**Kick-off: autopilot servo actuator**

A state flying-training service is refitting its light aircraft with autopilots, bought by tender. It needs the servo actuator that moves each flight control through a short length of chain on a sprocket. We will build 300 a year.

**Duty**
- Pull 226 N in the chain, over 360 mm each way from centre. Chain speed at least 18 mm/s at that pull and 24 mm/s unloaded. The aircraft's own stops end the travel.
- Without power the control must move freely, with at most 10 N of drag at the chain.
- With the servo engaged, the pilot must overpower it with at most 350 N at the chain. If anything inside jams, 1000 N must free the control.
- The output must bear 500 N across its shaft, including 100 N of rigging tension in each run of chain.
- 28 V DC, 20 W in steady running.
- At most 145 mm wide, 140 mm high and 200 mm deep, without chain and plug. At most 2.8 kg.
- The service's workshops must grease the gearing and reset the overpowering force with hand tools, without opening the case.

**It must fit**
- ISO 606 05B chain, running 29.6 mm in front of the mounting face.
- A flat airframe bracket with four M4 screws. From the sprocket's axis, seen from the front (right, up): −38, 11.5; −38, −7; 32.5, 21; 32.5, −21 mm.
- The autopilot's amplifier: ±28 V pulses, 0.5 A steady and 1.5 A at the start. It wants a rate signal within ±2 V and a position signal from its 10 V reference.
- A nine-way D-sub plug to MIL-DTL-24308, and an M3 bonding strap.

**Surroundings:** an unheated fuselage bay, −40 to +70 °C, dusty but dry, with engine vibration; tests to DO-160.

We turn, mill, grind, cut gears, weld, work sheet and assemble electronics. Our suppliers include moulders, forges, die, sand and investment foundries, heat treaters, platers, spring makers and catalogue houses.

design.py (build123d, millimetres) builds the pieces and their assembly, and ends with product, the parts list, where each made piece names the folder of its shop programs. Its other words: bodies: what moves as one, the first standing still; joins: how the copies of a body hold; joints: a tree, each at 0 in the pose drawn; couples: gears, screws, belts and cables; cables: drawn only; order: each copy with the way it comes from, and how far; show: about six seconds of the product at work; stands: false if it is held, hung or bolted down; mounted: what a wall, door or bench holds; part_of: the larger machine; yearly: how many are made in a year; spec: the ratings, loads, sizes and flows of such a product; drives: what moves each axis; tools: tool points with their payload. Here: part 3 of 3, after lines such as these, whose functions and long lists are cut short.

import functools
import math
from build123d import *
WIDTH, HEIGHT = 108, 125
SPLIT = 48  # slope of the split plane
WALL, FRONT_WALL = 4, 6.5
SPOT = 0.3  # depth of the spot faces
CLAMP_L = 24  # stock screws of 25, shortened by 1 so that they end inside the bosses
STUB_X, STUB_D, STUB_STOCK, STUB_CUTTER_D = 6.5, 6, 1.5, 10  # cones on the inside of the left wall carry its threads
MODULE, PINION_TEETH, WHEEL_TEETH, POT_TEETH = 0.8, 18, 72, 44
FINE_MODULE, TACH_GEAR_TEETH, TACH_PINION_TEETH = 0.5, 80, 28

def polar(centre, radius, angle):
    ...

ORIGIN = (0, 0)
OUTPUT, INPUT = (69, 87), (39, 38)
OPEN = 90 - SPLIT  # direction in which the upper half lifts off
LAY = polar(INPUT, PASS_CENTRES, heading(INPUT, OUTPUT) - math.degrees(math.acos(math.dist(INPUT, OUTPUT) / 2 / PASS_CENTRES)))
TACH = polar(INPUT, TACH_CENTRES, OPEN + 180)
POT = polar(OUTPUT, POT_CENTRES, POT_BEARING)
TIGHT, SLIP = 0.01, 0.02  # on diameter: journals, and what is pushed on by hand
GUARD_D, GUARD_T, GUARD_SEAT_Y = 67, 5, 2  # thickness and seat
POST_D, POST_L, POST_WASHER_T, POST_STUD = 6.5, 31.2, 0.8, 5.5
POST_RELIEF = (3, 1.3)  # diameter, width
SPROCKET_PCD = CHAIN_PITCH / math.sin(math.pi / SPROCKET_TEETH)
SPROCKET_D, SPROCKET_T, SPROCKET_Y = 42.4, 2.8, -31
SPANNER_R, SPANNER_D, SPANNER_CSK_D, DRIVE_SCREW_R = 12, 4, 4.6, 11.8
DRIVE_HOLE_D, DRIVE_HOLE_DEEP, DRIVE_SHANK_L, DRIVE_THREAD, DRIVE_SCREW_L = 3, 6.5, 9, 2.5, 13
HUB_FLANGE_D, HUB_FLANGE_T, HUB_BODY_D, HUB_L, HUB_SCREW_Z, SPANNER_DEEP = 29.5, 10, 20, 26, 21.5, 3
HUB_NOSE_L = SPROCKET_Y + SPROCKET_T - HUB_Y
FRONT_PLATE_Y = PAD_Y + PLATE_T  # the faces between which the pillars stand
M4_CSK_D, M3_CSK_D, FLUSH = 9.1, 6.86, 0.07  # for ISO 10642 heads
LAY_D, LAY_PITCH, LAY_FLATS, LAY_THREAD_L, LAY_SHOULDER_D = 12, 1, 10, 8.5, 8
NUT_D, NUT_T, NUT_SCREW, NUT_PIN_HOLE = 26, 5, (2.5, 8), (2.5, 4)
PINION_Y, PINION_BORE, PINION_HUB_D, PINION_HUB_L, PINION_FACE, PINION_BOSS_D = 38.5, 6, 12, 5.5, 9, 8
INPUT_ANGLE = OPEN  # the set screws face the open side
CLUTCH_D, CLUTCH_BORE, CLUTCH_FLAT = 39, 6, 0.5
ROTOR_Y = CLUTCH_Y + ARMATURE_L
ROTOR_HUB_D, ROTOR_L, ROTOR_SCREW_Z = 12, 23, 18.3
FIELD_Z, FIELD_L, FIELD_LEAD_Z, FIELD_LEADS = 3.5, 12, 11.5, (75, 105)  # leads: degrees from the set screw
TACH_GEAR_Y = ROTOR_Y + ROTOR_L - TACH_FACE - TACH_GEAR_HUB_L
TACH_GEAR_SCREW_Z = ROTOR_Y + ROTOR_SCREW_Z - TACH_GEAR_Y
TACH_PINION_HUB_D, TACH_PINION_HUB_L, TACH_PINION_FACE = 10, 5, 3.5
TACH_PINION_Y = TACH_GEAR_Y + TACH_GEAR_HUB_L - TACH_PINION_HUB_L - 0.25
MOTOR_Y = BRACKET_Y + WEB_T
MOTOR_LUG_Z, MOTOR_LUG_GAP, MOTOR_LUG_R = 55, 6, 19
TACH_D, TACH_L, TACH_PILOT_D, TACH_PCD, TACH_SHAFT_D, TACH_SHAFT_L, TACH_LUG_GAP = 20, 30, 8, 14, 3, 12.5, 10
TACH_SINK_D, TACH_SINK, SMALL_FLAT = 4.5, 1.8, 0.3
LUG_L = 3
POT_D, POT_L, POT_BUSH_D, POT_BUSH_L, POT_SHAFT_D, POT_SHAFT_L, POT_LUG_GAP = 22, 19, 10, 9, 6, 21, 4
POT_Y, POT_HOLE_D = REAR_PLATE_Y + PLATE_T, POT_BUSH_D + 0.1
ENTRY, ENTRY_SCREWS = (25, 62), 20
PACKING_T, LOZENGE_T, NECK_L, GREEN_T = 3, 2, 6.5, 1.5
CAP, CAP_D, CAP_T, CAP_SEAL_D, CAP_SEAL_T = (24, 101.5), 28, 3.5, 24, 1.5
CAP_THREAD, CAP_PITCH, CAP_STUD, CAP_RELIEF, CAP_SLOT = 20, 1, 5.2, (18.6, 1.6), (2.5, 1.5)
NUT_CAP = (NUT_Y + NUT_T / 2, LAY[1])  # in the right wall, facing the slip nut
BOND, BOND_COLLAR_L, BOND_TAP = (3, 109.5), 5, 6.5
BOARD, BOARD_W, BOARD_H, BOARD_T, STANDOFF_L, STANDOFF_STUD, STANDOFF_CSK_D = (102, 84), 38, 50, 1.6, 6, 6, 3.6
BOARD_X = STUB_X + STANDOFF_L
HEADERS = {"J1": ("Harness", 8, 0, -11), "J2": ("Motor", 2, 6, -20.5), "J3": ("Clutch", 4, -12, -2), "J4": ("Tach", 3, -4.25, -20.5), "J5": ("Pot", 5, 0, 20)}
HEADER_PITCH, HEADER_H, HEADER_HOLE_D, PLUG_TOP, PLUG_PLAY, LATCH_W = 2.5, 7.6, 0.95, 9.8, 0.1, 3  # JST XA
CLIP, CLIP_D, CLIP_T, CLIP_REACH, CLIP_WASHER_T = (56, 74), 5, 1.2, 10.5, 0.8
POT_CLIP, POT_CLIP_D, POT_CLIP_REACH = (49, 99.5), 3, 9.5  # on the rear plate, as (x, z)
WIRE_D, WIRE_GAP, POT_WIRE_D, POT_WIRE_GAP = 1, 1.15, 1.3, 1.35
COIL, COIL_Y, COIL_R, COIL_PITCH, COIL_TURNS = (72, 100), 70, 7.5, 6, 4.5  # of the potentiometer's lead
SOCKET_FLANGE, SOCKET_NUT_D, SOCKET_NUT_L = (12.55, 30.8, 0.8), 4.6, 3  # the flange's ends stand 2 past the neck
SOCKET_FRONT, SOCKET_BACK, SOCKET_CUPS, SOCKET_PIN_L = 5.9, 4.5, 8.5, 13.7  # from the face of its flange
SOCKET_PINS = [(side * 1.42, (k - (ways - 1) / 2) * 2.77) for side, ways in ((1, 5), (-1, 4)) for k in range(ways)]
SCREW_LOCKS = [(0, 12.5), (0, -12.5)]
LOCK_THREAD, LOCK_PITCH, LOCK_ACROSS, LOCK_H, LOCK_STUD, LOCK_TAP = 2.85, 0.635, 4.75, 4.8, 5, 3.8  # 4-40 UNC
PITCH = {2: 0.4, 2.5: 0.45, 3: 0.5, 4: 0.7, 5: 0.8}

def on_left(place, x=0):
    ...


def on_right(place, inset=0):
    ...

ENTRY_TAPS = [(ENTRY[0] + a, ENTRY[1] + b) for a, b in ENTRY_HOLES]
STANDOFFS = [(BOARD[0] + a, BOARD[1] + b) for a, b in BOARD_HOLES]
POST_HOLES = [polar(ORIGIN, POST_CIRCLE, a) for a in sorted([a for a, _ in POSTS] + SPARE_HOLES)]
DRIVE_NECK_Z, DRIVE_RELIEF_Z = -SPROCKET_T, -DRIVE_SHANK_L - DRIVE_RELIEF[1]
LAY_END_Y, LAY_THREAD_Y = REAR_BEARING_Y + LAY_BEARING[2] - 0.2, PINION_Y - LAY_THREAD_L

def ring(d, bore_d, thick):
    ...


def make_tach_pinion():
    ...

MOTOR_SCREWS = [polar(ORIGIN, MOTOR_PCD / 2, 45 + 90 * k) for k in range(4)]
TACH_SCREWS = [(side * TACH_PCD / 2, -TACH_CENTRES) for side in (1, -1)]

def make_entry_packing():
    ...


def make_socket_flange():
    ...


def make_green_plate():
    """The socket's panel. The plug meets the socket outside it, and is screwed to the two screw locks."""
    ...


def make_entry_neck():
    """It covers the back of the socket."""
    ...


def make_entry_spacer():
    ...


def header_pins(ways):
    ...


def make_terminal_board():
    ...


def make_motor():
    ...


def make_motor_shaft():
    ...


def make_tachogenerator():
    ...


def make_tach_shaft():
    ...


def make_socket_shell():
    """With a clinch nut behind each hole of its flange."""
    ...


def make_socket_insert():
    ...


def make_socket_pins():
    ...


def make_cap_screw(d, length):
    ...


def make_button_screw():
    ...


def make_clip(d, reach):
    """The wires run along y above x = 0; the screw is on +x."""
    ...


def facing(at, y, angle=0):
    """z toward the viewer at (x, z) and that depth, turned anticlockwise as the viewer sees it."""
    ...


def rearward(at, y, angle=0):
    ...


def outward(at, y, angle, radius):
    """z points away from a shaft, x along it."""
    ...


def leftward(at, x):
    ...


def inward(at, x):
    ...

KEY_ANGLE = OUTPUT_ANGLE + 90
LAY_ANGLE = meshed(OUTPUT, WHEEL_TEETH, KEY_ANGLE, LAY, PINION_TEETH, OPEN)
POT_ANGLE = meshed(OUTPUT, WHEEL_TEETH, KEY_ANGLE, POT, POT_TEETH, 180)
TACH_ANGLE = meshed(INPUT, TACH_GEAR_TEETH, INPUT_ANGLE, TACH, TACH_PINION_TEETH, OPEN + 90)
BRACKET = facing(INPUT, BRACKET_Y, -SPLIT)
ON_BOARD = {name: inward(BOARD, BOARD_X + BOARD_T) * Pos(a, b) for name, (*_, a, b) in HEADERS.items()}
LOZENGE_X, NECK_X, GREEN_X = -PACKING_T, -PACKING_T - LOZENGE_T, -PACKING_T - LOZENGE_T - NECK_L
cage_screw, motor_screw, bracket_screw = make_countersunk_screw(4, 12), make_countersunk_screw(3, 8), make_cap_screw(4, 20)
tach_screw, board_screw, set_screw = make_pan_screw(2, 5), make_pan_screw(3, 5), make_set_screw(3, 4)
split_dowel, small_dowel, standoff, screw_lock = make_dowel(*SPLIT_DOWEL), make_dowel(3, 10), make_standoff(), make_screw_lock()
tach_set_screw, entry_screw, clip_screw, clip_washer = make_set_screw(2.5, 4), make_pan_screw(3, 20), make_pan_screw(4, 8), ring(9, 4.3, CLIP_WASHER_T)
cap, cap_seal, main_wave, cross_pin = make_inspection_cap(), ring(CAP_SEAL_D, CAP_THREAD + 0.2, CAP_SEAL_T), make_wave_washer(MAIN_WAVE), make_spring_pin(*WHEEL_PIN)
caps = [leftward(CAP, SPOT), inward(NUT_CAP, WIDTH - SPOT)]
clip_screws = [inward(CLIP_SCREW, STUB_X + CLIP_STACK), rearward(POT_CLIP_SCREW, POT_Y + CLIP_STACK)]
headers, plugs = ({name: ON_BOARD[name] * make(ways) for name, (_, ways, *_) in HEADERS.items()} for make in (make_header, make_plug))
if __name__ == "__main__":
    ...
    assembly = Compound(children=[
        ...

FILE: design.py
        facing(INPUT, MOTOR_Y) * make_motor(),  # Motor-1
        facing(INPUT, MOTOR_Y, INPUT_ANGLE) * make_motor_shaft(),  # Motor shaft-1
        *[BRACKET * Pos(*p, -FLUSH) * motor_screw for p in MOTOR_SCREWS],  # Motor screw
        facing(TACH, MOTOR_Y, -SPLIT) * make_tachogenerator(),  # Tachogenerator-1
        facing(TACH, MOTOR_Y, TACH_ANGLE) * make_tach_shaft(),  # Tach shaft-1
        *[BRACKET * Pos(*p, -TACH_SINK) * tach_screw for p in TACH_SCREWS],  # Tach screw
        rearward(TACH, TACH_PINION_Y, TACH_ANGLE) * make_tach_pinion(),  # Tach pinion-1
        outward(TACH, TACH_PINION_Y + TACH_PINION_HUB_L / 2, TACH_ANGLE, TACH_SHAFT_D / 2 - SMALL_FLAT + 4) * tach_set_screw,  # Tach set screw-1
        outward(INPUT, TACH_GEAR_Y + TACH_GEAR_SCREW_Z, INPUT_ANGLE + 180, (ROTOR_HUB_D - SLIP) / 2 + 4) * tach_set_screw,  # Tach set screw-2
        leftward(ENTRY, 0) * make_entry_packing(),  # Entry packing-1
        leftward(ENTRY, LOZENGE_X) * make_socket_flange(),  # Socket flange-1
        leftward(ENTRY, GREEN_X) * make_socket_shell(),  # Socket shell-1
        leftward(ENTRY, GREEN_X) * make_socket_insert(),  # Socket insert-1
        leftward(ENTRY, GREEN_X) * make_socket_pins(),  # Socket pins-1
        *[leftward(ENTRY, GREEN_X - GREEN_T) * Pos(p) * screw_lock for p in SCREW_LOCKS],  # Screw lock
        leftward(ENTRY, NECK_X) * make_entry_neck(),  # Entry neck-1
        leftward(ENTRY_TAPS[0], NECK_X) * make_button_screw(),  # Flange screw-1
        leftward(ENTRY_TAPS[1], NECK_X) * make_entry_spacer(),  # Entry spacer-1
        leftward(ENTRY, GREEN_X) * make_green_plate(),  # Green plate-1
        *[leftward(p, GREEN_X - GREEN_T) * entry_screw for p in ENTRY_TAPS[1:]],  # Entry screw
        *[p * cap_seal for p in caps],  # Cap seal
        *[p * Pos(0, 0, CAP_SEAL_T) * cap for p in caps],  # Inspection cap
        leftward(BOND, SPOT) * ring(6, 3.2, BOND_COLLAR_L),  # Bonding collar-1
        leftward(BOND, SPOT - BOND_COLLAR_L) * make_cap_screw(3, 10),  # Bonding screw-1
        *[inward(p, STUB_X) * standoff for p in STANDOFFS],  # Standoff
        inward(BOARD, BOARD_X) * make_terminal_board(),  # Terminal board-1
        *[inward(p, BOARD_X + BOARD_T) * board_screw for p in STANDOFFS],  # Board screw
        headers["J1"],  # Harness header-1
        plugs["J1"],  # Harness plug-1
        headers["J2"],  # Motor header-1
        plugs["J2"],  # Motor plug-1
        headers["J3"],  # Clutch header-1
        plugs["J3"],  # Clutch plug-1
        headers["J4"],  # Tach header-1
        plugs["J4"],  # Tach plug-1
        headers["J5"],  # Pot header-1
        plugs["J5"],  # Pot plug-1
        inward(CLIP, STUB_X) * Rot(0, 0, 90) * make_clip(CLIP_D, CLIP_REACH),  # Harness clip-1
        rearward(POT_CLIP, POT_Y, -90) * make_clip(POT_CLIP_D, POT_CLIP_REACH),  # Pot clip-1
        *[p * clip_washer for p in clip_screws],  # Clip washer
        *[p * Pos(0, 0, CLIP_WASHER_T) * clip_screw for p in clip_screws],  # Clip screw
    ])


# ======================================================================== harness

ALONG_X, ALONG_Y, ALONG_Z = Vector(1, 0, 0), Vector(0, 1, 0), Vector(0, 0, 1)
CLIP_X, BUNDLE_X = STUB_X + CLIP_T + CLIP_D / 2 - 0.4, BOARD_X + 18


def wire(colour, *stations, d=WIRE_D):
    return {"d": d, "finish": f"{colour} plastic", "through": [["frame", list(Vector(p)), list(Vector(way).normalized())] for p, way in stations]}


def plug_end(name, pin):
    return (ON_BOARD[name] * Pos(header_pins(HEADERS[name][1])[pin], 0, PLUG_TOP)).position, -ALONG_X


def through_clip(dx, dz):
    return [((CLIP_X + dx, CLIP[0] + dy, CLIP[1] + dz), ALONG_Y) for dy in (-6, 6)]


def harness_wire(pin, colour):
    dx, dz = (pin // 3 - 1) * WIRE_GAP, (pin % 3 - 1) * WIRE_GAP
    cup, end = (leftward(ENTRY, GREEN_X) * Pos(*SOCKET_PINS[pin], -SOCKET_CUPS)).position, plug_end("J1", pin)
    return wire(colour, (cup, ALONG_X), ((STUB_X + STUB_STOCK, cup.Y, cup.Z), ALONG_X), ((17 + dx, 37, 67 + dz), (0, 2, 1)), *through_clip(dx, dz),
                ((BUNDLE_X + dx, 84, end[0].Z + dz), ALONG_Y), ((BUNDLE_X + dx, end[0].Y - 6, end[0].Z + dz), ALONG_Y), end)


def clutch_wire(pin, colour):
    lug, dz = outward(INPUT, ROTOR_Y + FIELD_LEAD_Z, INPUT_ANGLE + FIELD_LEADS[pin], CLUTCH_D / 2 + LUG_L), (0.5 - pin) * WIRE_GAP
    return wire(colour, (lug.position, lug.z_axis.direction), ((17, 42, 69 + 2 * dz), (-2, 0, 3)), *through_clip(2 * WIRE_GAP, dz),
                ((BUNDLE_X + 3, 82, 79 + dz), (0, 3, 1)), plug_end("J3", pin + 1))


def motor_wire(pin, colour):
    lug = Vector(INPUT[0] + (pin - 0.5) * MOTOR_LUG_GAP, MOTOR_Y + MOTOR_LUG_Z, INPUT[1] + MOTOR_LUG_R)
    return wire(colour, (lug, ALONG_Z), (lug + (4, -8, 14), (-1, -2, 0)), plug_end("J2", pin))


def tach_wire(pin, colour):
    lug, end = (facing(TACH, MOTOR_Y, -SPLIT) * Pos((pin - 0.5) * TACH_LUG_GAP, 0, -TACH_L - LUG_L)).position, plug_end("J4", pin)
    return wire(colour, (lug, ALONG_Y), ((14 + 2 * pin, 101 + 2 * pin, 38), ALONG_Z), ((BUNDLE_X, end[0].Y, 57), ALONG_Z), end)


def pot_wire(pin, colour):
    """The lead crosses the split. Its 210 mm of set coil let the upper half lie beside the lower one, and draw back clear of the gears as the case closes."""
    lug, end = Vector(POT[0], POT_Y + POT_L + LUG_L, POT[1] + (pin - 1) * POT_LUG_GAP), plug_end("J5", pin + 1)
    dy, dz = polar(ORIGIN, POT_WIRE_GAP / math.sqrt(3), 120 * (1 - pin))
    clip = [((POT_CLIP[0] + dx, POT_Y + CLIP_T + POT_CLIP_D / 2 + dy, POT_CLIP[1] + dz), ALONG_X) for dx in (-6, 6)]
    coil = []
    for angle in range(0, round(360 * COIL_TURNS) + 1, 90):
        (x, z), (along_x, along_z) = polar(COIL, COIL_R, angle - 90), polar(ORIGIN, 2 * math.pi * COIL_R, angle)
        coil.append(((x, COIL_Y + (pin - 1) * POT_WIRE_GAP + COIL_PITCH * angle / 360, z), (along_x, COIL_PITCH, along_z)))
    bend = [((lug.X + 6.5, lug.Y + 6.5, lug.Z), ALONG_X), ((lug.X + 13, lug.Y, lug.Z), -ALONG_Y), ((lug.X + 13, POT_Y + 9 + dy, POT_CLIP[1] + dz), -ALONG_Y)]
    return wire(colour, (lug, ALONG_Y), *bend, *clip, *coil, ((BUNDLE_X + 5, end[0].Y, end[0].Z), -ALONG_X), end, d=POT_WIRE_D)


# ======================================================================== product

def made(folder, material, finish, **more):
    return {"folder": folder, "material": material, "finish": finish, **more}


def bought(name, material, finish, grams, **more):
    return {"bought": name, "material": material, "finish": finish, "grams": grams, **more}


def thread(male, d, start, end, pitch=None):
    return {"male": male, "d": d, "pitch": pitch or PITCH[d], "from": list(start), "to": list(end)}


def copies(name, *numbers):
    return [f"{name}-{n}" for n in numbers or (1,)]


def put(names, way, travel=30):
    return {"put": [names] if isinstance(names, str) else names, "from": list(way), "travel": travel}


def group(name, first, *steps):
    return {"group": name, "steps": [{"put": [first] if isinstance(first, str) else first}, *steps]}


def bearing(n, name="Bearing"):
    return [f"{name} inner ring-{n}", f"{name} outer ring-{n}"]


def toward(angle):
    x, z = polar(ORIGIN, 1, angle)
    return [x, 0, z]


def hinge(name, body, at, **more):
    return {"name": name, "type": "hinge", "on": "frame", "moves": body, "at": [at[0], FRONT_PLATE_Y, at[1]], "axis": [0, -1, 0], **more}


FRONT, REAR, LEFT, RIGHT = (0, -1, 0), (0, 1, 0), (-1, 0, 0), (1, 0, 0)
BAR, GEAR_STEEL, SCREW_STEEL = "aluminium 6061-T6", "alloy steel 42CrMo4", "free-cutting steel 11SMnPb30"
CASTING = "aluminium A356"  # the foundry delivers it heat treated to T6
PRIMER, ENAMEL = "#b7c48f paint", "#4c4d52 paint"  # the housing's enamel is a wrinkle finish
LOCKED = "with locking patch"  # posts, standoffs, panel nut, screw locks, shear screw and caps go in with thread-locking compound, and the clamp screws are lock-wired
GEARMOTOR = "planetary gear motor 32 mm, 28 V, 12 W, 25:1, 213 rpm, 0.35 N m"
CLUTCH = "magnet clutch with coil, captive armature and Oldham output hub, 39 mm, 28 V, 5 W, 1.1 N m"  # at most 0.38 N m reach it before the slip clutch gives
TACHOGENERATOR = "DC tachogenerator 20 mm, 3 V at 1000 rpm"
POTENTIOMETER = "ten-turn potentiometer 22 mm, slipping at its ends, 5k linear, D shaft 6, M10"
SOCKET = "D-sub panel connector DE-9, MIL-DTL-24308, 9 pins with solder cups, 4-40 clinch nuts, 125 V, 5 A"
CROSS_PIN = bought("slotted spring pin ISO 8752 3 x 20, heavy duty, 6.32 kN", "spring steel", "oiled spring steel", 0.66, flexible=True)
WAVE_WASHER = bought("wave spring washer for bearing 608, 21.6 x 17.8 x 0.3, 30 N", "spring steel", "bright steel", 0.28, flexible=True)
PLUGS = [f"{name} plug-1" for name, *_ in HEADERS.values()]
BOARD_HEADERS = [f"{name} header-1" for name, *_ in HEADERS.values()]
POST_THREAD = [thread(True, 4, (0, 0, -POST_RELIEF[1]), (0, 0, -POST_STUD))]
RATED_TORQUE, SLIP_TORQUE, MOST_TORQUE, TRAVEL = 4.7, 5.3, 6.1, 1080  # the servo has no stops: the aircraft's own end the travel

product = {
    "name": "Autopilot servo actuator with chain sprocket",
    "yearly": 300,
    "pieces": {
        "Lower housing": made("lower_housing", CASTING, ENAMEL, threads=[thread(False, CAP_THREAD, on_left(CAP, SPOT).origin, on_left(CAP, WALL).origin, CAP_PITCH)]),
        "Upper housing": made("upper_housing", CASTING, ENAMEL, threads=[thread(False, CAP_THREAD, on_right(NUT_CAP, SPOT).origin, on_right(NUT_CAP, WALL).origin, CAP_PITCH)]),
        "Guard plate": made("guard_plate", BAR, "#cfa863 anodised aluminium", threads=[thread(False, 4, (*p, GUARD_T), (*p, 0)) for p in POST_HOLES]),
        "Guard post": made("guard_post", GEAR_STEEL, "#cdb284 zinc steel", threads=POST_THREAD),
        "Bright guard post": made("guard_post", GEAR_STEEL, "zinc steel", threads=POST_THREAD),
        "Sprocket": made("sprocket", "steel C45", "#b4adab zinc steel"),
        "Sprocket screw": made("sprocket_screw", "brass C360", "nickel", threads=[thread(True, DRIVE_THREAD, (0, 0, DRIVE_RELIEF_Z), (0, 0, -DRIVE_SCREW_L))]),
        "Hub": made("hub", "stainless steel 303", "stainless steel",
                    threads=[thread(False, DRIVE_THREAD, *((-DRIVE_SCREW_R, 0, HUB_NOSE_L + deep) for deep in (DRIVE_HOLE_DEEP, HUB_FLANGE_T)))]),
        "Hub spacer": made("hub_spacer", "stainless steel 303", "stainless steel"),
        "Output shaft": made("output_shaft", GEAR_STEEL, "#a39a8c steel"),
        "Output wheel": made("output_wheel", GEAR_STEEL, "steel"),
        "Layshaft": made("layshaft", GEAR_STEEL, "steel", threads=[thread(True, LAY_D, (0, 0, PINION_Y), (0, 0, LAY_THREAD_Y), LAY_PITCH)]),
        "Slip gear": made("slip_gear", GEAR_STEEL, "steel"),
        "Slip bush": made("slip_bush", "phosphor bronze", "bronze"),
        "Slip nut": made("slip_nut", SCREW_STEEL, "steel", threads=[thread(False, LAY_D, (0, 0, 0), (0, 0, NUT_T), LAY_PITCH)]),
        "Pressure plate": made("pressure_plate", GEAR_STEEL, "steel"),
        "Second pinion": made("second_pinion", GEAR_STEEL, "steel"),
        "Pinion shaft": made("pinion_shaft", GEAR_STEEL, "#8f877c steel"),
        "Input spacer": made("input_spacer", "stainless steel 303", "stainless steel"),
        "Tach gear": made("tach_gear", "brass C360", "brass"),
        "Tach pinion": made("tach_pinion", "brass C360", "brass"),
        "Pot gear": made("pot_gear", BAR, "#6b6a60 anodised aluminium"),
        "Front plate": made("front_plate", BAR, "aluminium"),
        "Rear plate": made("rear_plate", BAR, "aluminium"),
        "Pillar": made("pillar", BAR, "aluminium"),
        "Motor bracket": made("motor_bracket", BAR, "aluminium"),
        "Entry packing": made("entry_packing", "phenolic laminate", "#6b4226 plastic"),
        "Socket flange": made("socket_flange", "aluminium 5052-H32", PRIMER),
        "Entry neck": made("entry_neck", BAR, "aluminium"),
        "Entry spacer": made("entry_spacer", SCREW_STEEL, "#85755f zinc steel"),
        "Green plate": made("green_plate", "aluminium 7075-T6", PRIMER),
        "Inspection cap": made("inspection_cap", BAR, "aluminium", threads=[thread(True, CAP_THREAD, (0, 0, -CAP_RELIEF[1]), (0, 0, -CAP_STUD), CAP_PITCH)]),
        "Terminal board": made("terminal_board", "FR4", "green plastic"),
        "Gearhead": bought(GEARMOTOR, "steel and zinc", "steel", 95, threads=[thread(False, 3, (*p, 0), (*p, -6)) for p in MOTOR_SCREWS]),
        "Motor": bought(GEARMOTOR, "zinc steel", "grey zinc steel", 105),
        "Motor shaft": bought(GEARMOTOR, "steel C45", "steel", 5),
        "Clutch field": bought(CLUTCH, "magnetic steel and copper", "blackened steel", 75),
        "Clutch rotor": bought(CLUTCH, "magnetic steel", "zinc steel", 48, threads=[thread(False, 3, (CLUTCH_BORE / 2, 0, ROTOR_SCREW_Z), (ROTOR_HUB_D / 2, 0, ROTOR_SCREW_Z))]),
        "Clutch armature": bought(CLUTCH, "magnetic steel", "zinc steel", 29),
        "Oldham disc": bought("Oldham coupling disc 16 x 6, PEEK, 0.7 N m, for 150 C", "PEEK", "#b9a98c plastic", 1.2),
        "Friction washer": bought("sintered bronze friction washer 18 x 32 x 1.5, ground, oil soaked, for wet clutches", "sintered bronze", "bronze", 5.6),
        "Tachogenerator": bought(TACHOGENERATOR, "zinc steel", "black paint", 38, threads=[thread(False, 2, (x, 0, 0), (x, 0, -4.5)) for x, _ in TACH_SCREWS]),
        "Tach shaft": bought(TACHOGENERATOR, "stainless steel", "steel", 1),
        "Potentiometer": bought(POTENTIOMETER, "plastic and brass", "#24509c plastic", 17, threads=[thread(True, POT_BUSH_D, (0, 0, 0), (0, 0, POT_BUSH_L), 0.75)]),
        "Pot shaft": bought(POTENTIOMETER, "stainless steel", "steel", 5),
        "Pot nut": bought("thin panel nut M10x0.75, hexagon 12, 2 thick, brass", "brass", "nickel", 0.8, threads=[thread(False, POT_BUSH_D, (0, 0, 0), (0, 0, 2), 0.75)]),
        "Socket shell": bought(SOCKET, "steel, plated and chromated", "#b3ba88 zinc steel", 3.6,
                               threads=[thread(False, LOCK_THREAD, (*p, 0), (*p, -SOCKET_FLANGE[2] - SOCKET_NUT_L), LOCK_PITCH) for p in SCREW_LOCKS]),
        "Socket insert": bought(SOCKET, "PBT-GF30", "black plastic", 0.9),
        "Socket pins": bought(SOCKET, "brass, gold plated", "brass", 0.82),
        "Screw lock": bought("D-sub female screw lock 4-40 UNC, hexagon 4.75 x 4.8, stud 5", "steel", "zinc steel", 0.8,
                             threads=[thread(True, LOCK_THREAD, (0, 0, 0), (0, 0, -LOCK_STUD), LOCK_PITCH), thread(False, LOCK_THREAD, (0, 0, LOCK_H), (0, 0, LOCK_H - LOCK_TAP), LOCK_PITCH)]),
        **{f"{name} header": bought(f"JST XA board header, {ways} pins, keyed, 3 A", "PA6", "white plastic", 0.12 * ways) for name, ways, *_ in HEADERS.values()},

        **{f"{name} plug": bought(f"JST XA crimp plug with latch, {ways} pins, keyed, 3 A", "PA6", "white plastic", 0.1 * ways) for name, ways, *_ in HEADERS.values()},
        "Bearing inner ring": {"bought": "BEARING 6900", "finish": "steel"},
        "Bearing outer ring": {"bought": "BEARING 6900", "finish": "#a89c98 steel"},
        "Lay bearing inner ring": {"bought": "BEARING 625"},
        "Lay bearing outer ring": {"bought": "BEARING 625"},
        "Output wave washer": WAVE_WASHER,
        "Input wave washer": WAVE_WASHER,
        "Lay wave washer": bought("wave spring washer for bearing 625, 15.6 x 12.8 x 0.2, 20 N", "spring steel", "bright steel", 0.1, flexible=True),
        "Disc spring": bought("disc spring DIN 2093 C, 25 x 12.2 x 0.7, 600 N", "spring steel 51CrV4", "phosphated, dark grey", 2.05, flexible=True),
        "Wheel pin": CROSS_PIN,
        "Hub pin": CROSS_PIN,
        "Pinion pin": bought("slotted spring pin ISO 8752 2 x 10, heavy duty, 2.82 kN", "spring steel", "oiled spring steel", 0.15, flexible=True),
        "Clutch post": bought("slotted spring pin ISO 8752 3 x 16, heavy duty, 6.32 kN", "spring steel", "oiled spring steel", 0.53, flexible=True),
        "Key": bought("parallel key DIN6885 A 3 x 3 x 16, steel C45", "steel C45", "blackened steel", 1.08),
        "Circlip": bought("shaft circlip DIN 471 15 x 1, groove 14.3 x 1.1", "spring steel", "#85775f steel", 0.718),
        "Input circlip": bought("bore circlip DIN 472 22 x 1, groove 23 x 1.1", "spring steel", "phosphated, dark grey", 1.012),
        "Clamp screw": bought("slotted fillister head screw M5 x 24, drilled for lock wire", "steel", "zinc steel", 5.9, threads=[thread(True, 5, (0, 0, 0), (0, 0, -CLAMP_L))]),
        "Clamp washer": bought("washer 5.3 x 9 x 1.6", "steel", "zinc steel", 0.52),
        "Post washer": bought("washer 4.3 x 8 x 0.8", "steel", "zinc steel", 0.22),
        "Guard screw": bought(f"slotted countersunk screw ISO 2009 M3 x 10 {LOCKED}", "steel", "#cdb284 zinc steel", 0.6, threads=[thread(True, 3, (0, 0, -1.65), (0, 0, -10))]),
        "Standoff": bought("male-female hexagon standoff M3 x 6 + 6, 5.5 across flats, brass", "brass", "brass", 1.41,
                           threads=[thread(True, 3, (0, 0, -0.75), (0, 0, -STANDOFF_STUD)), thread(False, 3, (0, 0, STANDOFF_L), (0, 0, STANDOFF_L - 4.5))]),
        "Harness clip": bought("nylon P-clip 5 mm, 10 wide, M4, black", "pa6", "black plastic", 0.6, flexible=True),
        "Pot clip": bought("nylon P-clip 3 mm, 10 wide, M4, black", "pa6", "black plastic", 0.45, flexible=True),
        "Cap seal": bought("sealing ring DIN 7603 A 20 x 24 x 1.5, aluminium", "aluminium", "aluminium", 0.55),  # against dust only: the case is not sealed
        "Bonding collar": bought("aluminium round spacer M3 x 5, plain, outside 6", "aluminium", "#6f7052 aluminium", 0.27),
        "Bonding screw": {"bought": f"ISO4762 M3x10 {LOCKED}", "finish": "#6f7052 zinc steel"},  # takes the airframe's bonding strap; its spot face is left bare
        "Flange screw": {"bought": f"ISO7380 M3x10 {LOCKED}", "finish": PRIMER},
        "Sunk screw": {"bought": f"ISO7045 M3x6 {LOCKED}", "finish": "blackened steel"},
        **{name: {"bought": size} for name, size in {
            "Split dowel": "ISO2338 6x14", "Cage dowel": "ISO2338 3x10", "Bracket dowel": "ISO2338 3x10", "Clip washer": "ISO7089 M4"}.items()},
        **{name: {"bought": f"{size} {LOCKED}"} for name, size in {
            "Pillar screw": "ISO10642 M4x12", "Cage screw": "ISO10642 M4x12", "Motor screw": "ISO10642 M3x8", "Bracket screw": "ISO4762 M4x20",
            "Board screw": "ISO7045 M3x5", "Tach screw": "ISO7045 M2x5", "Entry screw": "ISO7045 M3x20", "Clip screw": "ISO7045 M4x8",
            "Hub set screw": "ISO4026 M4x4", "Set screw": "ISO4026 M3x4", "Tach set screw": "ISO4026 M2.5x4", "Slip set screw": "ISO4026 M2.5x8"}.items()},
    },
    # The slip gear turns on the layshaft when the pilot overpowers the servo, and without current the engage clutch parts the pinion shaft
    # from the motor. Both clutches are listed as they stand at work, each as one body
    "bodies": {
        "frame": ["Lower housing-1", "Upper housing-1"],
        "output": ["Output shaft-1", "Output wheel-1", "Wheel pin-1", *copies("Bearing inner ring", 2, 3), "Hub spacer-1", "Key-1", "Hub-1", "Hub set screw-1",
                   "Hub pin-1", "Sprocket-1", "Sprocket screw-1", "Circlip-1"],
        "layshaft": ["Layshaft-1", *copies("Friction washer", 1, 2), "Slip gear-1", "Slip bush-1", "Pressure plate-1", *copies("Disc spring", 1, 2, 3, 4, 5, 6),
                     "Slip nut-1", "Slip set screw-1", "Second pinion-1", "Pinion pin-1", *copies("Lay bearing inner ring", 1, 2)],
        "input": ["Pinion shaft-1", *copies("Bearing inner ring", 1, 4), "Input spacer-1", "Oldham disc-1", "Clutch armature-1", "Clutch rotor-1", "Set screw-2",
                  "Tach gear-1", "Tach set screw-2", "Motor shaft-1"],
        "tach rotor": ["Tach shaft-1", "Tach pinion-1", "Tach set screw-1"],
        "pot wiper": ["Pot shaft-1", "Pot gear-1", "Set screw-1"],
    },
    "joins": [
        *([a, b, "press"] for a, b in [
            *((c, "Pinion shaft-1") for c in copies("Bearing inner ring", 1, 4)), ("Slip bush-1", "Slip gear-1"),
            *((c, "Output shaft-1") for c in (*copies("Bearing inner ring", 2, 3), "Wheel pin-1", "Hub pin-1")), ("Wheel pin-1", "Output wheel-1"), ("Hub pin-1", "Hub-1"),
            *((c, "Layshaft-1") for c in (*copies("Lay bearing inner ring", 1, 2), "Pinion pin-1")), ("Pinion pin-1", "Second pinion-1"),
            *((c, "Lower housing-1") for c in (*copies("Split dowel", 1, 2), *copies("Bracket dowel", 1, 2))), ("Cage dowel-1", "Front plate-1"), ("Clutch post-1", "Motor bracket-1"),
            ("Socket pins-1", "Socket insert-1")]),
        *([header, "Terminal board-1", "solder"] for header in BOARD_HEADERS),
        *([plug, header, "snap"] for plug, header in zip(PLUGS, BOARD_HEADERS)),
        ["Circlip-1", "Hub-1", "snap"],
        ["Input circlip-1", "Lower housing-1", "snap"],
        ["Clutch armature-1", "Clutch rotor-1", "magnet"],  # it drives while the coil has current; without, the armature turns freely on its spigot
    ],
    "joints": [
        hinge("output", "output", OUTPUT, range=[-TRAVEL, TRAVEL]),
        hinge("layshaft", "layshaft", LAY),
        hinge("input", "input", INPUT),
        hinge("tach", "tach rotor", TACH),
        hinge("pot", "pot wiper", POT),
    ],
    "couples": [
        {"follows": "layshaft", "drive": "output", "ratio": -WHEEL_TEETH / PINION_TEETH, "between": ["Second pinion-1", "Output wheel-1"]},
        {"follows": "input", "drive": "layshaft", "ratio": -WHEEL_TEETH / PINION_TEETH, "between": ["Pinion shaft-1", "Slip gear-1"]},
        {"follows": "tach", "drive": "input", "ratio": -TACH_GEAR_TEETH / TACH_PINION_TEETH, "between": ["Tach pinion-1", "Tach gear-1"]},
        {"follows": "pot", "drive": "output", "ratio": -WHEEL_TEETH / POT_TEETH, "between": ["Pot gear-1", "Output wheel-1"]},
    ],
    # The gearmotor's 0.35 N m x 16 x 0.96 give 5.4 N m at the sprocket. The slip clutch is set to pass 5.3 of them, and yields to the pilot at 5.5.
    # With 10 % less friction it passes 4.8, and with 10 % more it yields at 6.1. The payload asks 4.34.
    # 213 rpm / 16 = 80 degrees a second unloaded, and 62 at the rated torque.
    "drives": [{"joint": "output", "by": ["Gearhead-1", "Motor shaft-1"], "rated": RATED_TORQUE, "peak": SLIP_TORQUE, "speed": 80, "brake": False}],
    "tools": [{"on": "Sprocket-1", "at": [OUTPUT[0] + SPROCKET_PCD / 2, SPROCKET_Y + SPROCKET_T / 2, OUTPUT[1]], "payload_kg": 23}],
    # All rails come through the socket and the eight-wire harness to J1 on the terminal board; wires are AWG 24 (3.5 A), plugs 3 A. Pin 9 is spare.
    # Pins 7, 8: motor, +-28 V pulses from the autopilot's amplifier, 0.5 A rated and 1.5 A at the start; two chokes and a capacitor, J2, red and black lead.
    # Pins 1, 2: clutch coil, 28 V 0.19 A from the aircraft's bus through breaker, autopilot switch and disconnect button; suppressor, J3, yellow and brown lead.
    #            The disconnect button, which is the stop, opens this line and the amplifier's supply, and the return spring frees the gear train.
    # Pins 3, 4: tachogenerator, +-1.8 V to the amplifier's rate input, and signal ground; ripple filter, J4, blue and grey lead.
    # Pins 5, 6: potentiometer, wiper to the follow-up input and 10 V 2 mA from the autopilot; J5, white, orange and grey lead.
    "cables": [
        *(harness_wire(k, c) for k, c in enumerate(["yellow", "brown", "blue", "grey", "white", "orange", "red", "black"])),
        *(lead(k, c) for lead, colours in ((motor_wire, ["red", "black"]), (clutch_wire, ["yellow", "brown"]), (tach_wire, ["blue", "grey"]), (pot_wire, ["grey", "white", "orange"]))
          for k, c in enumerate(colours)),
    ],
    "order": [
        group("layshaft", "Slip gear-1", put("Slip bush-1", FRONT), put("Friction washer-1", FRONT), put("Layshaft-1", FRONT, 50),
              *(put(c, REAR, 50) for c in ("Friction washer-2", "Pressure plate-1", *copies("Disc spring", 1, 2, 3, 4, 5, 6), "Slip nut-1")),
              put("Slip set screw-1", toward(LAY_ANGLE)), put("Second pinion-1", REAR, 50),
              put("Pinion pin-1", toward(LAY_ANGLE)), put(bearing(1, "Lay bearing"), FRONT)),
        group("output shaft", "Output shaft-1", put("Output wheel-1", REAR), put("Wheel pin-1", toward(KEY_ANGLE)), put(bearing(3), REAR)),
        group("rear plate", "Rear plate-1", put(["Potentiometer-1", "Pot shaft-1"], REAR), put("Pot nut-1", FRONT), put("Pot gear-1", FRONT),
              put("Set screw-1", toward(POT_ANGLE)), put("Pot clip-1", REAR), put("Clip washer-2", REAR), put("Clip screw-2", REAR), put("Lay wave washer-1", FRONT)),
        group("cage", "Front plate-1", put("Cage dowel-1", FRONT), put(copies("Pillar", 1, 2, 3), REAR), put(copies("Pillar screw", 1, 2, 3), FRONT),
              put("Output wave washer-1", REAR), put(bearing(2), REAR), put("@layshaft", REAR, 60), put("@output shaft", REAR, 95), put(bearing(2, "Lay bearing"), REAR),
              put("@rear plate", REAR), put(copies("Pillar screw", 4, 5, 6), REAR)),
        group("upper half", "Upper housing-1", {"put": ["@cage"], "path": [[0, 39, 0], [90 * v for v in toward(OPEN + 180)]]}, put(copies("Cage screw", 1, 2, 3), FRONT),
              put("Cap seal-2", RIGHT), put("Inspection cap-2", RIGHT)),
        group("clutch", ["Clutch rotor-1", "Clutch field-1", "Clutch armature-1"], put("Tach gear-1", REAR), put("Tach set screw-2", toward(INPUT_ANGLE + 180))),
        group("drive", "Motor bracket-1", put("Clutch post-1", FRONT), put(["Gearhead-1", "Motor-1", "Motor shaft-1"], REAR), put(copies("Motor screw", 1, 2, 3, 4), FRONT),
              put(["Tachogenerator-1", "Tach shaft-1"], REAR), put(copies("Tach screw", 1, 2), FRONT), put("Tach pinion-1", FRONT), put("Tach set screw-1", toward(TACH_ANGLE)),
              put("@clutch", FRONT), put("Set screw-2", toward(INPUT_ANGLE))),
        group("pinion shaft", "Pinion shaft-1", put(bearing(4), FRONT)),
        group("socket", "Green plate-1", put(["Socket shell-1", "Socket insert-1", "Socket pins-1"], RIGHT), put(copies("Screw lock", 1, 2), LEFT)),
        group("board", "Terminal board-1", put(BOARD_HEADERS, RIGHT)),
        {"put": ["Lower housing-1"]},
        put([*copies("Split dowel", 1, 2), *copies("Bracket dowel", 1, 2)], toward(OPEN), 60),
        put("@pinion shaft", FRONT, 50), put("Input wave washer-1", FRONT), put("Input circlip-1", FRONT), put("Input spacer-1", FRONT), put(bearing(1), FRONT),
        put("Entry packing-1", LEFT), put("Socket flange-1", LEFT), put("Flange screw-1", LEFT), put(["Entry neck-1", "Entry spacer-1"], LEFT),
        put("@socket", LEFT), put(copies("Entry screw", 1, 2, 3), LEFT),
        put("Cap seal-1", LEFT), put("Inspection cap-1", LEFT), put("Bonding collar-1", LEFT), put("Bonding screw-1", LEFT),
        put(copies("Standoff", 1, 2, 3, 4), RIGHT, 70), put("@board", RIGHT, 70), put(copies("Board screw", 1, 2, 3, 4), RIGHT, 70),
        put("Harness clip-1", RIGHT, 70), put("Clip washer-1", RIGHT, 70), put("Clip screw-1", RIGHT, 70),
        put("Oldham disc-1", REAR, 20), put("@drive", toward(OPEN), 80), put(copies("Bracket screw", 1, 2), toward(OPEN), 60), put(PLUGS, RIGHT, 50),
        put("@upper half", toward(OPEN), 90), put(copies("Clamp washer", 1, 2, 3, 4), LEFT), put(copies("Clamp screw", 1, 2, 3, 4), LEFT, 40),
        put("Guard plate-1", FRONT, 40), put([*copies("Guard screw", 1, 2), "Sunk screw-1"], FRONT),
        put("Hub spacer-1", FRONT, 40), put("Key-1", toward(KEY_ANGLE), 10), put("Hub-1", FRONT), put("Hub pin-1", toward(KEY_ANGLE - 90)), put("Hub set screw-1", toward(KEY_ANGLE), 15),
        put("Sprocket-1", FRONT), put("Circlip-1", FRONT), put("Sprocket screw-1", FRONT),
        put(copies("Post washer", 1, 2, 3), FRONT, 40), put([*copies("Guard post", 1, 2), "Bright guard post-1"], FRONT, 40),
    ],
    "show": [{"move": {"output": 100}, "seconds": 1.5}, {"move": {"output": -100}, "seconds": 3}, {"move": {"output": 0}, "seconds": 1.5}],
    "stands": False,
    "mounted": ["Upper housing-1", "Lower housing-1"],  # by the four M4 holes in the face
    "part_of": "aircraft autopilot",
    "spec": {
        "size": [None, None, HEIGHT],
        "grams": 2200,
        "volts": 28,
        "watts": 20,
        "loads": [{"joint": "output", "newton_metres": MOST_TORQUE},
                  # the load asked for, with 100 N of rigging tension in each run of the chain; 317 N of pull at that torque make it 517
                  {"on": "Sprocket-1", "newtons": 500, "way": [1, 0, 0], "at": [OUTPUT[0], SPROCKET_Y + SPROCKET_T / 2, OUTPUT[1] + SPROCKET_PCD / 2]}],
    },
}
